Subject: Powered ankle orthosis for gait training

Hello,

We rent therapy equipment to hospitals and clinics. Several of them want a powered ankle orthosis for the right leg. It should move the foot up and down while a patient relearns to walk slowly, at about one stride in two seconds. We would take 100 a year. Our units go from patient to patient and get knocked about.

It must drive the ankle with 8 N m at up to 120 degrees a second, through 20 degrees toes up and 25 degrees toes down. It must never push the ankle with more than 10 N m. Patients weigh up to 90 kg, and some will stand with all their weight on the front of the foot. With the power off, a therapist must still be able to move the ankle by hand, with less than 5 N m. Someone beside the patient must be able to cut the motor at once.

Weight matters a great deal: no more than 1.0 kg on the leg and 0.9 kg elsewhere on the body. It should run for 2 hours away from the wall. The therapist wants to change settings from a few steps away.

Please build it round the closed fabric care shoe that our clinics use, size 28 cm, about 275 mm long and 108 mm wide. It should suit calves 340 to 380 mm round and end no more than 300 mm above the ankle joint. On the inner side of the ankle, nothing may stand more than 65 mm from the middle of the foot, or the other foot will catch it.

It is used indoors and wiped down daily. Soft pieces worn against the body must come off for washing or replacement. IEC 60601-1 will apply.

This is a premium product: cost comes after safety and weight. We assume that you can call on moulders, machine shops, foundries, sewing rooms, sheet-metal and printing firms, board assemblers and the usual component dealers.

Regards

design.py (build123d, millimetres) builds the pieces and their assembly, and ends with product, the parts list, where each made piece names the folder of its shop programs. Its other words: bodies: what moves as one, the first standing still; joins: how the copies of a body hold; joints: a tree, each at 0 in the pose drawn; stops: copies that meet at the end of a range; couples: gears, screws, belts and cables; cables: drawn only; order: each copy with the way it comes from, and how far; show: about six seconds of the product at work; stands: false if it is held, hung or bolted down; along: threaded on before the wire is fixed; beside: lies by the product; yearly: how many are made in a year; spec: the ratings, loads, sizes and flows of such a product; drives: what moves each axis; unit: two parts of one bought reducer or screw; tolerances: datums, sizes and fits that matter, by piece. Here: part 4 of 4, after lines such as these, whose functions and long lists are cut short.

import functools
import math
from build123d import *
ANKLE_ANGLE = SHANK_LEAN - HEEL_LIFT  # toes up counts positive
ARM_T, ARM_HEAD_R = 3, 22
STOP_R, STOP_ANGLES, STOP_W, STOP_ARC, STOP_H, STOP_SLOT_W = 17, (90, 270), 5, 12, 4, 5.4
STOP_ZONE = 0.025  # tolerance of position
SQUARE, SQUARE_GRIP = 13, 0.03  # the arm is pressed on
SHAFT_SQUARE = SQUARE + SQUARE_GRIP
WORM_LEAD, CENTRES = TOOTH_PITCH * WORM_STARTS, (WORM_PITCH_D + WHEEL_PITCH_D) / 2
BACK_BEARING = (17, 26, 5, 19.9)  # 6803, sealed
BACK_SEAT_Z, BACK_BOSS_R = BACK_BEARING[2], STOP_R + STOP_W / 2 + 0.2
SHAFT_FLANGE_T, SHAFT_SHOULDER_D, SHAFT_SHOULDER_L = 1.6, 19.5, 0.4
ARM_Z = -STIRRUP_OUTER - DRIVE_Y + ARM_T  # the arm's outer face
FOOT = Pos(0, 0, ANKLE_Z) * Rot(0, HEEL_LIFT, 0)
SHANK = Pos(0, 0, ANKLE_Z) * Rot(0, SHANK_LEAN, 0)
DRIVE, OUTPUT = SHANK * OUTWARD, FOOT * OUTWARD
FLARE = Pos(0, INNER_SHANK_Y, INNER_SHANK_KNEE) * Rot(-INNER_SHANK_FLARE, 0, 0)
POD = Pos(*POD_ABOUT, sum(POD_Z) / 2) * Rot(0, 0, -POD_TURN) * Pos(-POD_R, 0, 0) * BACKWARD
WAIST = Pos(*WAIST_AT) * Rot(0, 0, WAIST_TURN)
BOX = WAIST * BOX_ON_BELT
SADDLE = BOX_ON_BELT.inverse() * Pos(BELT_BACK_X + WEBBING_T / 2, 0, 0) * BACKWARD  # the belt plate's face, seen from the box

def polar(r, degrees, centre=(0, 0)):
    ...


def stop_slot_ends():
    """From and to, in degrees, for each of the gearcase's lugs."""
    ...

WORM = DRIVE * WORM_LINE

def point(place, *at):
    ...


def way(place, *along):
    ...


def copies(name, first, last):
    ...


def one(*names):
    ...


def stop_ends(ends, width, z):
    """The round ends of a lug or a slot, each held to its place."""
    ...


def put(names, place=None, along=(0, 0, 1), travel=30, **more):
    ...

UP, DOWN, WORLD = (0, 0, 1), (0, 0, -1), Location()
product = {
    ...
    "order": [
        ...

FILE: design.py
        {"group": "drive", "steps": [
            put("Gearcase-1"),
            put(copies("Dowel", 1, 2), DRIVE, DOWN, 10),
            put(one("Back bearing outer ring", "Back bearing inner ring"), DRIVE, UP, 25),
            put(["Worm bearing outer ring-1", "Worm bearing inner ring-1"], WORM, UP, 70),
            put("@limiter", DRIVE, UP, 30),
            put("Worm-1", WORM, UP, 50, lead=WORM_LEAD, at=point(WORM, 0, 0, 0)),
            put(["Worm bearing outer ring-2", "Worm bearing inner ring-2"], WORM, UP, 30),
            put("Bearing ring, thread lock-1", WORM, UP, 30),
            put("Ring set screw-1", DRIVE, DOWN, 10),
            put("Bearing shim-1", DRIVE, UP, 15),
            put("Lid gasket-1", DRIVE, UP, 15),
            put("@lid", DRIVE, UP, 15),
            put(copies("Lid screw, thread lock", 1, 3), DRIVE, UP, 15),
            put("Angle encoder board-1", DRIVE, UP, 10),
            put(copies("Encoder screw, thread lock", 1, 2), DRIVE, UP, 10),
            put("Flexible shaft-1", WORM, UP, 20),
            put("@gear motor", WORM, UP, 20),
            put("@outer frame", DRIVE, DOWN, 15),
            put(copies("Flat screw, thread lock", 1, 6), DRIVE, DOWN, 15),
            put(copies("Set screw, thread lock", 1, 2), DRIVE, UP, 10),
            put("Output arm-1", DRIVE, DOWN, 10),
            put("Shaft washer-1", DRIVE, DOWN, 10),
            put("Shaft screw, thread lock-1", DRIVE, DOWN, 15),
            put("Ankle guard-1", DRIVE, DOWN, 10),
            put("@holder", DRIVE, UP, 15),
            put("Flat screw, thread lock-9", DRIVE, DOWN, 15),
            put("@sleeve", DRIVE, UP, 15),
            put("@cover", DRIVE, UP, 45),
            put(copies("Flat screw, thread lock", 7, 8), DRIVE, DOWN, 15),
        ]},
        {"group": "inner frame", "steps": [put("Inner shank frame-1"), put("Pivot bush-1", SHANK, (0, -1, 0), 10)]},
        {"group": "junction box", "steps": [put("Junction cover-1"), put("Gland nut-1", SHANK * POD, DOWN, 30), put("Cable gland-1", SHANK, DOWN, 15)]},
        {"group": "brace", "steps": [
            put("Calf shell-1"),
            put(copies("Insert", 5, 6), SHANK * POD, UP, 10),
            put(copies("Frame insert", 1, 2), SHANK * FLARE, (0, 1, 0), 10),
            put("Cuff liner-1", SHANK, UP, 70),
            put(copies("Strap wing", 1, 2), SHANK, (1, 0, 0), 50),
            put("Wing rivet-1", SHANK, (0, -1, 0), 15),
            put("Wing rivet-2", SHANK, (0, 1, 0), 15),
            # the tab is fed through the wing and the loop while it is still flat
            {"put": ["Strap tab-1"], "along": "Strap wing-1"},
            {"put": ["Strap loop-1"], "along": "Strap tab-1"},
            put(copies("Tab nut", 1, 2), SHANK, (0, 1, 0), 15),
            put(copies("Tab screw", 1, 2), SHANK, (0, -1, 0), 15),
            *[put(c, in_place="threaded") for c in one("Calf strap", "Loop tape", "Hook tape")],  # the tapes are sewn on first
            put(copies("Strap nut", 1, 2), SHANK, (0, -1, 0), 15),
            put(copies("Strap screw", 1, 2), SHANK, (0, 1, 0), 15),
            put("Junction board-1", SHANK * POD, UP, 15),
            put(copies("Junction screw", 1, 2), SHANK * POD, UP, 15),
            put("@drive", path=[way(SHANK, -15, 0, 0), way(DRIVE, 0, 0, 110)]),
            put(copies("Shell screw, thread lock", 1, 3), DRIVE, DOWN, 20),
            put(copies("Through screw, thread lock", 1, 2), DRIVE, DOWN, 25),
            put("@junction box", SHANK * POD, UP, 30),
            put(copies("Cover screw", 1, 2), SHANK * POD, UP, 15),
        ]},
        {"group": "controller", "steps": [
            put("Box body-1"),
            put(copies("Insert", 7, 14), BOX, UP, 45),
            put(one("Power switch", "Power switch rocker"), BOX, (1, 0, 0), 30),
            put(one("Stop button body", "Stop button"), BOX, (1, 0, 0), 30),
            put("Stop button nut-1", path=[way(BOX, -23, 0, 0), way(BOX, 0, 0, 40)]),
            put("Charge jack-1", BOX, (-1, 0, 0), 20),
            put("Jack nut-1", path=[way(BOX, 13, 0, 0), way(BOX, 0, 0, 40)]),
            put("Cable socket-1", BOX, (0, -1, 0), 20),
            put("Socket nut, thread lock-1", path=[way(BOX, 0, 7.5, 0), way(BOX, -20, 0, 3), way(BOX, 0, 0, 40)]),
            put("Control board-1", BOX, UP, 40),
            put(copies("Board screw", 1, 4), BOX, UP, 40),
            put(copies("Battery holder", 1, 2), path=[way(BOX, 0, 0, 45)]),
            put(copies("Holder screw", 1, 4), BOX, DOWN, 10),
        ]},
        {"group": "belt plate", "steps": [put("Belt plate-1"), put(copies("Plate insert", 1, 4), BOX * SADDLE, UP, 10)]},
        {"group": "pad", "steps": [put("Belt pad-1"), put(one("Pad outer cloth", "Pad inner cloth"), WAIST, UP, 100), put("Pad binding-1", in_place="wound")]},
        {"group": "waist unit", "steps": [
            put("Belt-1"),
            {"put": ["Belt adjuster-1"], "along": "Belt-1"},
            {"put": one("Buckle socket", "Buckle plug"), "along": "Belt-1"},
            put("Pad facing-1", WAIST, DOWN, 90),
            put("@pad", WAIST, UP, 110),
            put(one("Ring tab", "Belt loop"), in_place="threaded"),  # each is folded through its ring first, and then sewn on
            {"put": ["Belt ring-1"], "along": "Ring tab-1"},
            {"put": ["Belt ring-2"], "along": "Belt loop-1"},
            put("@belt plate", WAIST, UP, 80),
            put("@controller", WAIST, (-1, 0, 0), 20),
            put(copies("Cover screw", 7, 10), BOX * SADDLE, UP, 60),
            put("Battery-1", BOX, UP, 45),
            put("Battery pad-1", BOX, UP, 25),
            put("Rear shell-1", BOX, UP, 30),
            put(copies("Cover screw", 3, 6), BOX, UP, 20),
            put("Cable plug-1", BOX, (0, -1, 0), 20),
        ]},
        {"group": "stirrup", "steps": [put("Stirrup-1"), put(copies("Hinge pin", 1, 2) + copies("Arm dowel", 1, 2), FOOT, (0, -1, 0), 15)]},
        put("Cup sole-1"),
        put("Sole filler-1", FOOT, UP, 30),
        put("@stirrup", FOOT, UP, 30),
        put(copies("Sole pressure sensor", 1, 2), FOOT, UP, 20),
        put(one("Shoe sole", "Shoe upper", "Vamp band", "Shoe rivet", "Instep flap", "Ankle strap"), FOOT, UP, 130),
        put("Insole-1", in_place="threaded"),  # it is slid in through the open flaps
        put(one("Sole socket", "Sole plug"), FOOT, UP, 30),
        put("@brace", path=[way(FOOT, 0, -ARM_T - 1, 0), way(FOOT, 0, 0, 110)]),
        put(one("Rear arm screw, thread lock", "Front arm screw, thread lock"), OUTPUT, UP, 50),
        put("@inner frame", SHANK, (0, 1, 0), 20),
        put(copies("Frame screw, thread lock", 1, 2), SHANK * FLARE, (0, 1, 0), 15),
        put(copies("Pin washer", 1, 2), FOOT, (0, 1, 0), 15),
        put(copies("Pin screw, thread lock", 1, 2), FOOT, (0, 1, 0), 20),
        put("@waist unit", WORLD, UP, 100),  # it is buckled on, and only the cable joins it to the leg
        put(one("Tablet", "Tablet screen"), WORLD, UP, 30),
    ],
    "show": [{"move": {"ankle": angle - ANKLE_ANGLE}, "seconds": seconds} for angle, seconds in [(-22, 0.5), (10, 0.45), (-8, 0.45), (18, 0.5)] * 3],
    "tolerances": {
        "Gearcase": {"general": "ISO 2768-mK", "datums": [[5, 40, 0], [0, 0, BACK_SEAT_Z / 2]], "features": stop_ends([(a - STOP_ARC / 2, a + STOP_ARC / 2) for a in STOP_ANGLES], STOP_W, -STOP_H / 2)},
        "Output arm": {"general": "ISO 2768-mK", "datums": [[0, -30, ARM_T], [SQUARE / 2, 0, ARM_T / 2], [0, SQUARE / 2, ARM_T / 2]], "features": stop_ends(stop_slot_ends(), STOP_SLOT_W, ARM_T / 2)},
        "Output shaft": {"general": "ISO 2768-mK", "datums": [[SHAFT_SHOULDER_D / 2 - 0.5, 0, BACK_SEAT_Z], [BACK_BEARING[0] / 2, 0, BACK_SEAT_Z / 2]], "features": [{"at": [*polar(SHAFT_SQUARE / 2, a), ARM_Z - 1], "place": STOP_ZONE / 2} for a in range(0, 360, 90)]},
        "together": [["Outer shank frame", "Gearcase"], ["Outer shank frame", "Motor bracket"], ["Output arm", "Stirrup"]],
    },
    "stands": False,  # it is worn
    "beside": one("Tablet", "Tablet screen"),  # the therapist holds it, with no lead
    "spec": {
        "grams": 1000 + 900 + 280,  # leg unit, controller, and an estimate for the tablet
        "volts": 21.6,
        "watts": 15,  # the mean over a stride; this and the hours are estimates
        "run_hours": 2,
        "loads": [{"joint": "ankle", "newton_metres": 10}],  # the limiter's; the end stops, which bypass the gears, are sized for 70 N m, a wearer of 90 kg
    },
}
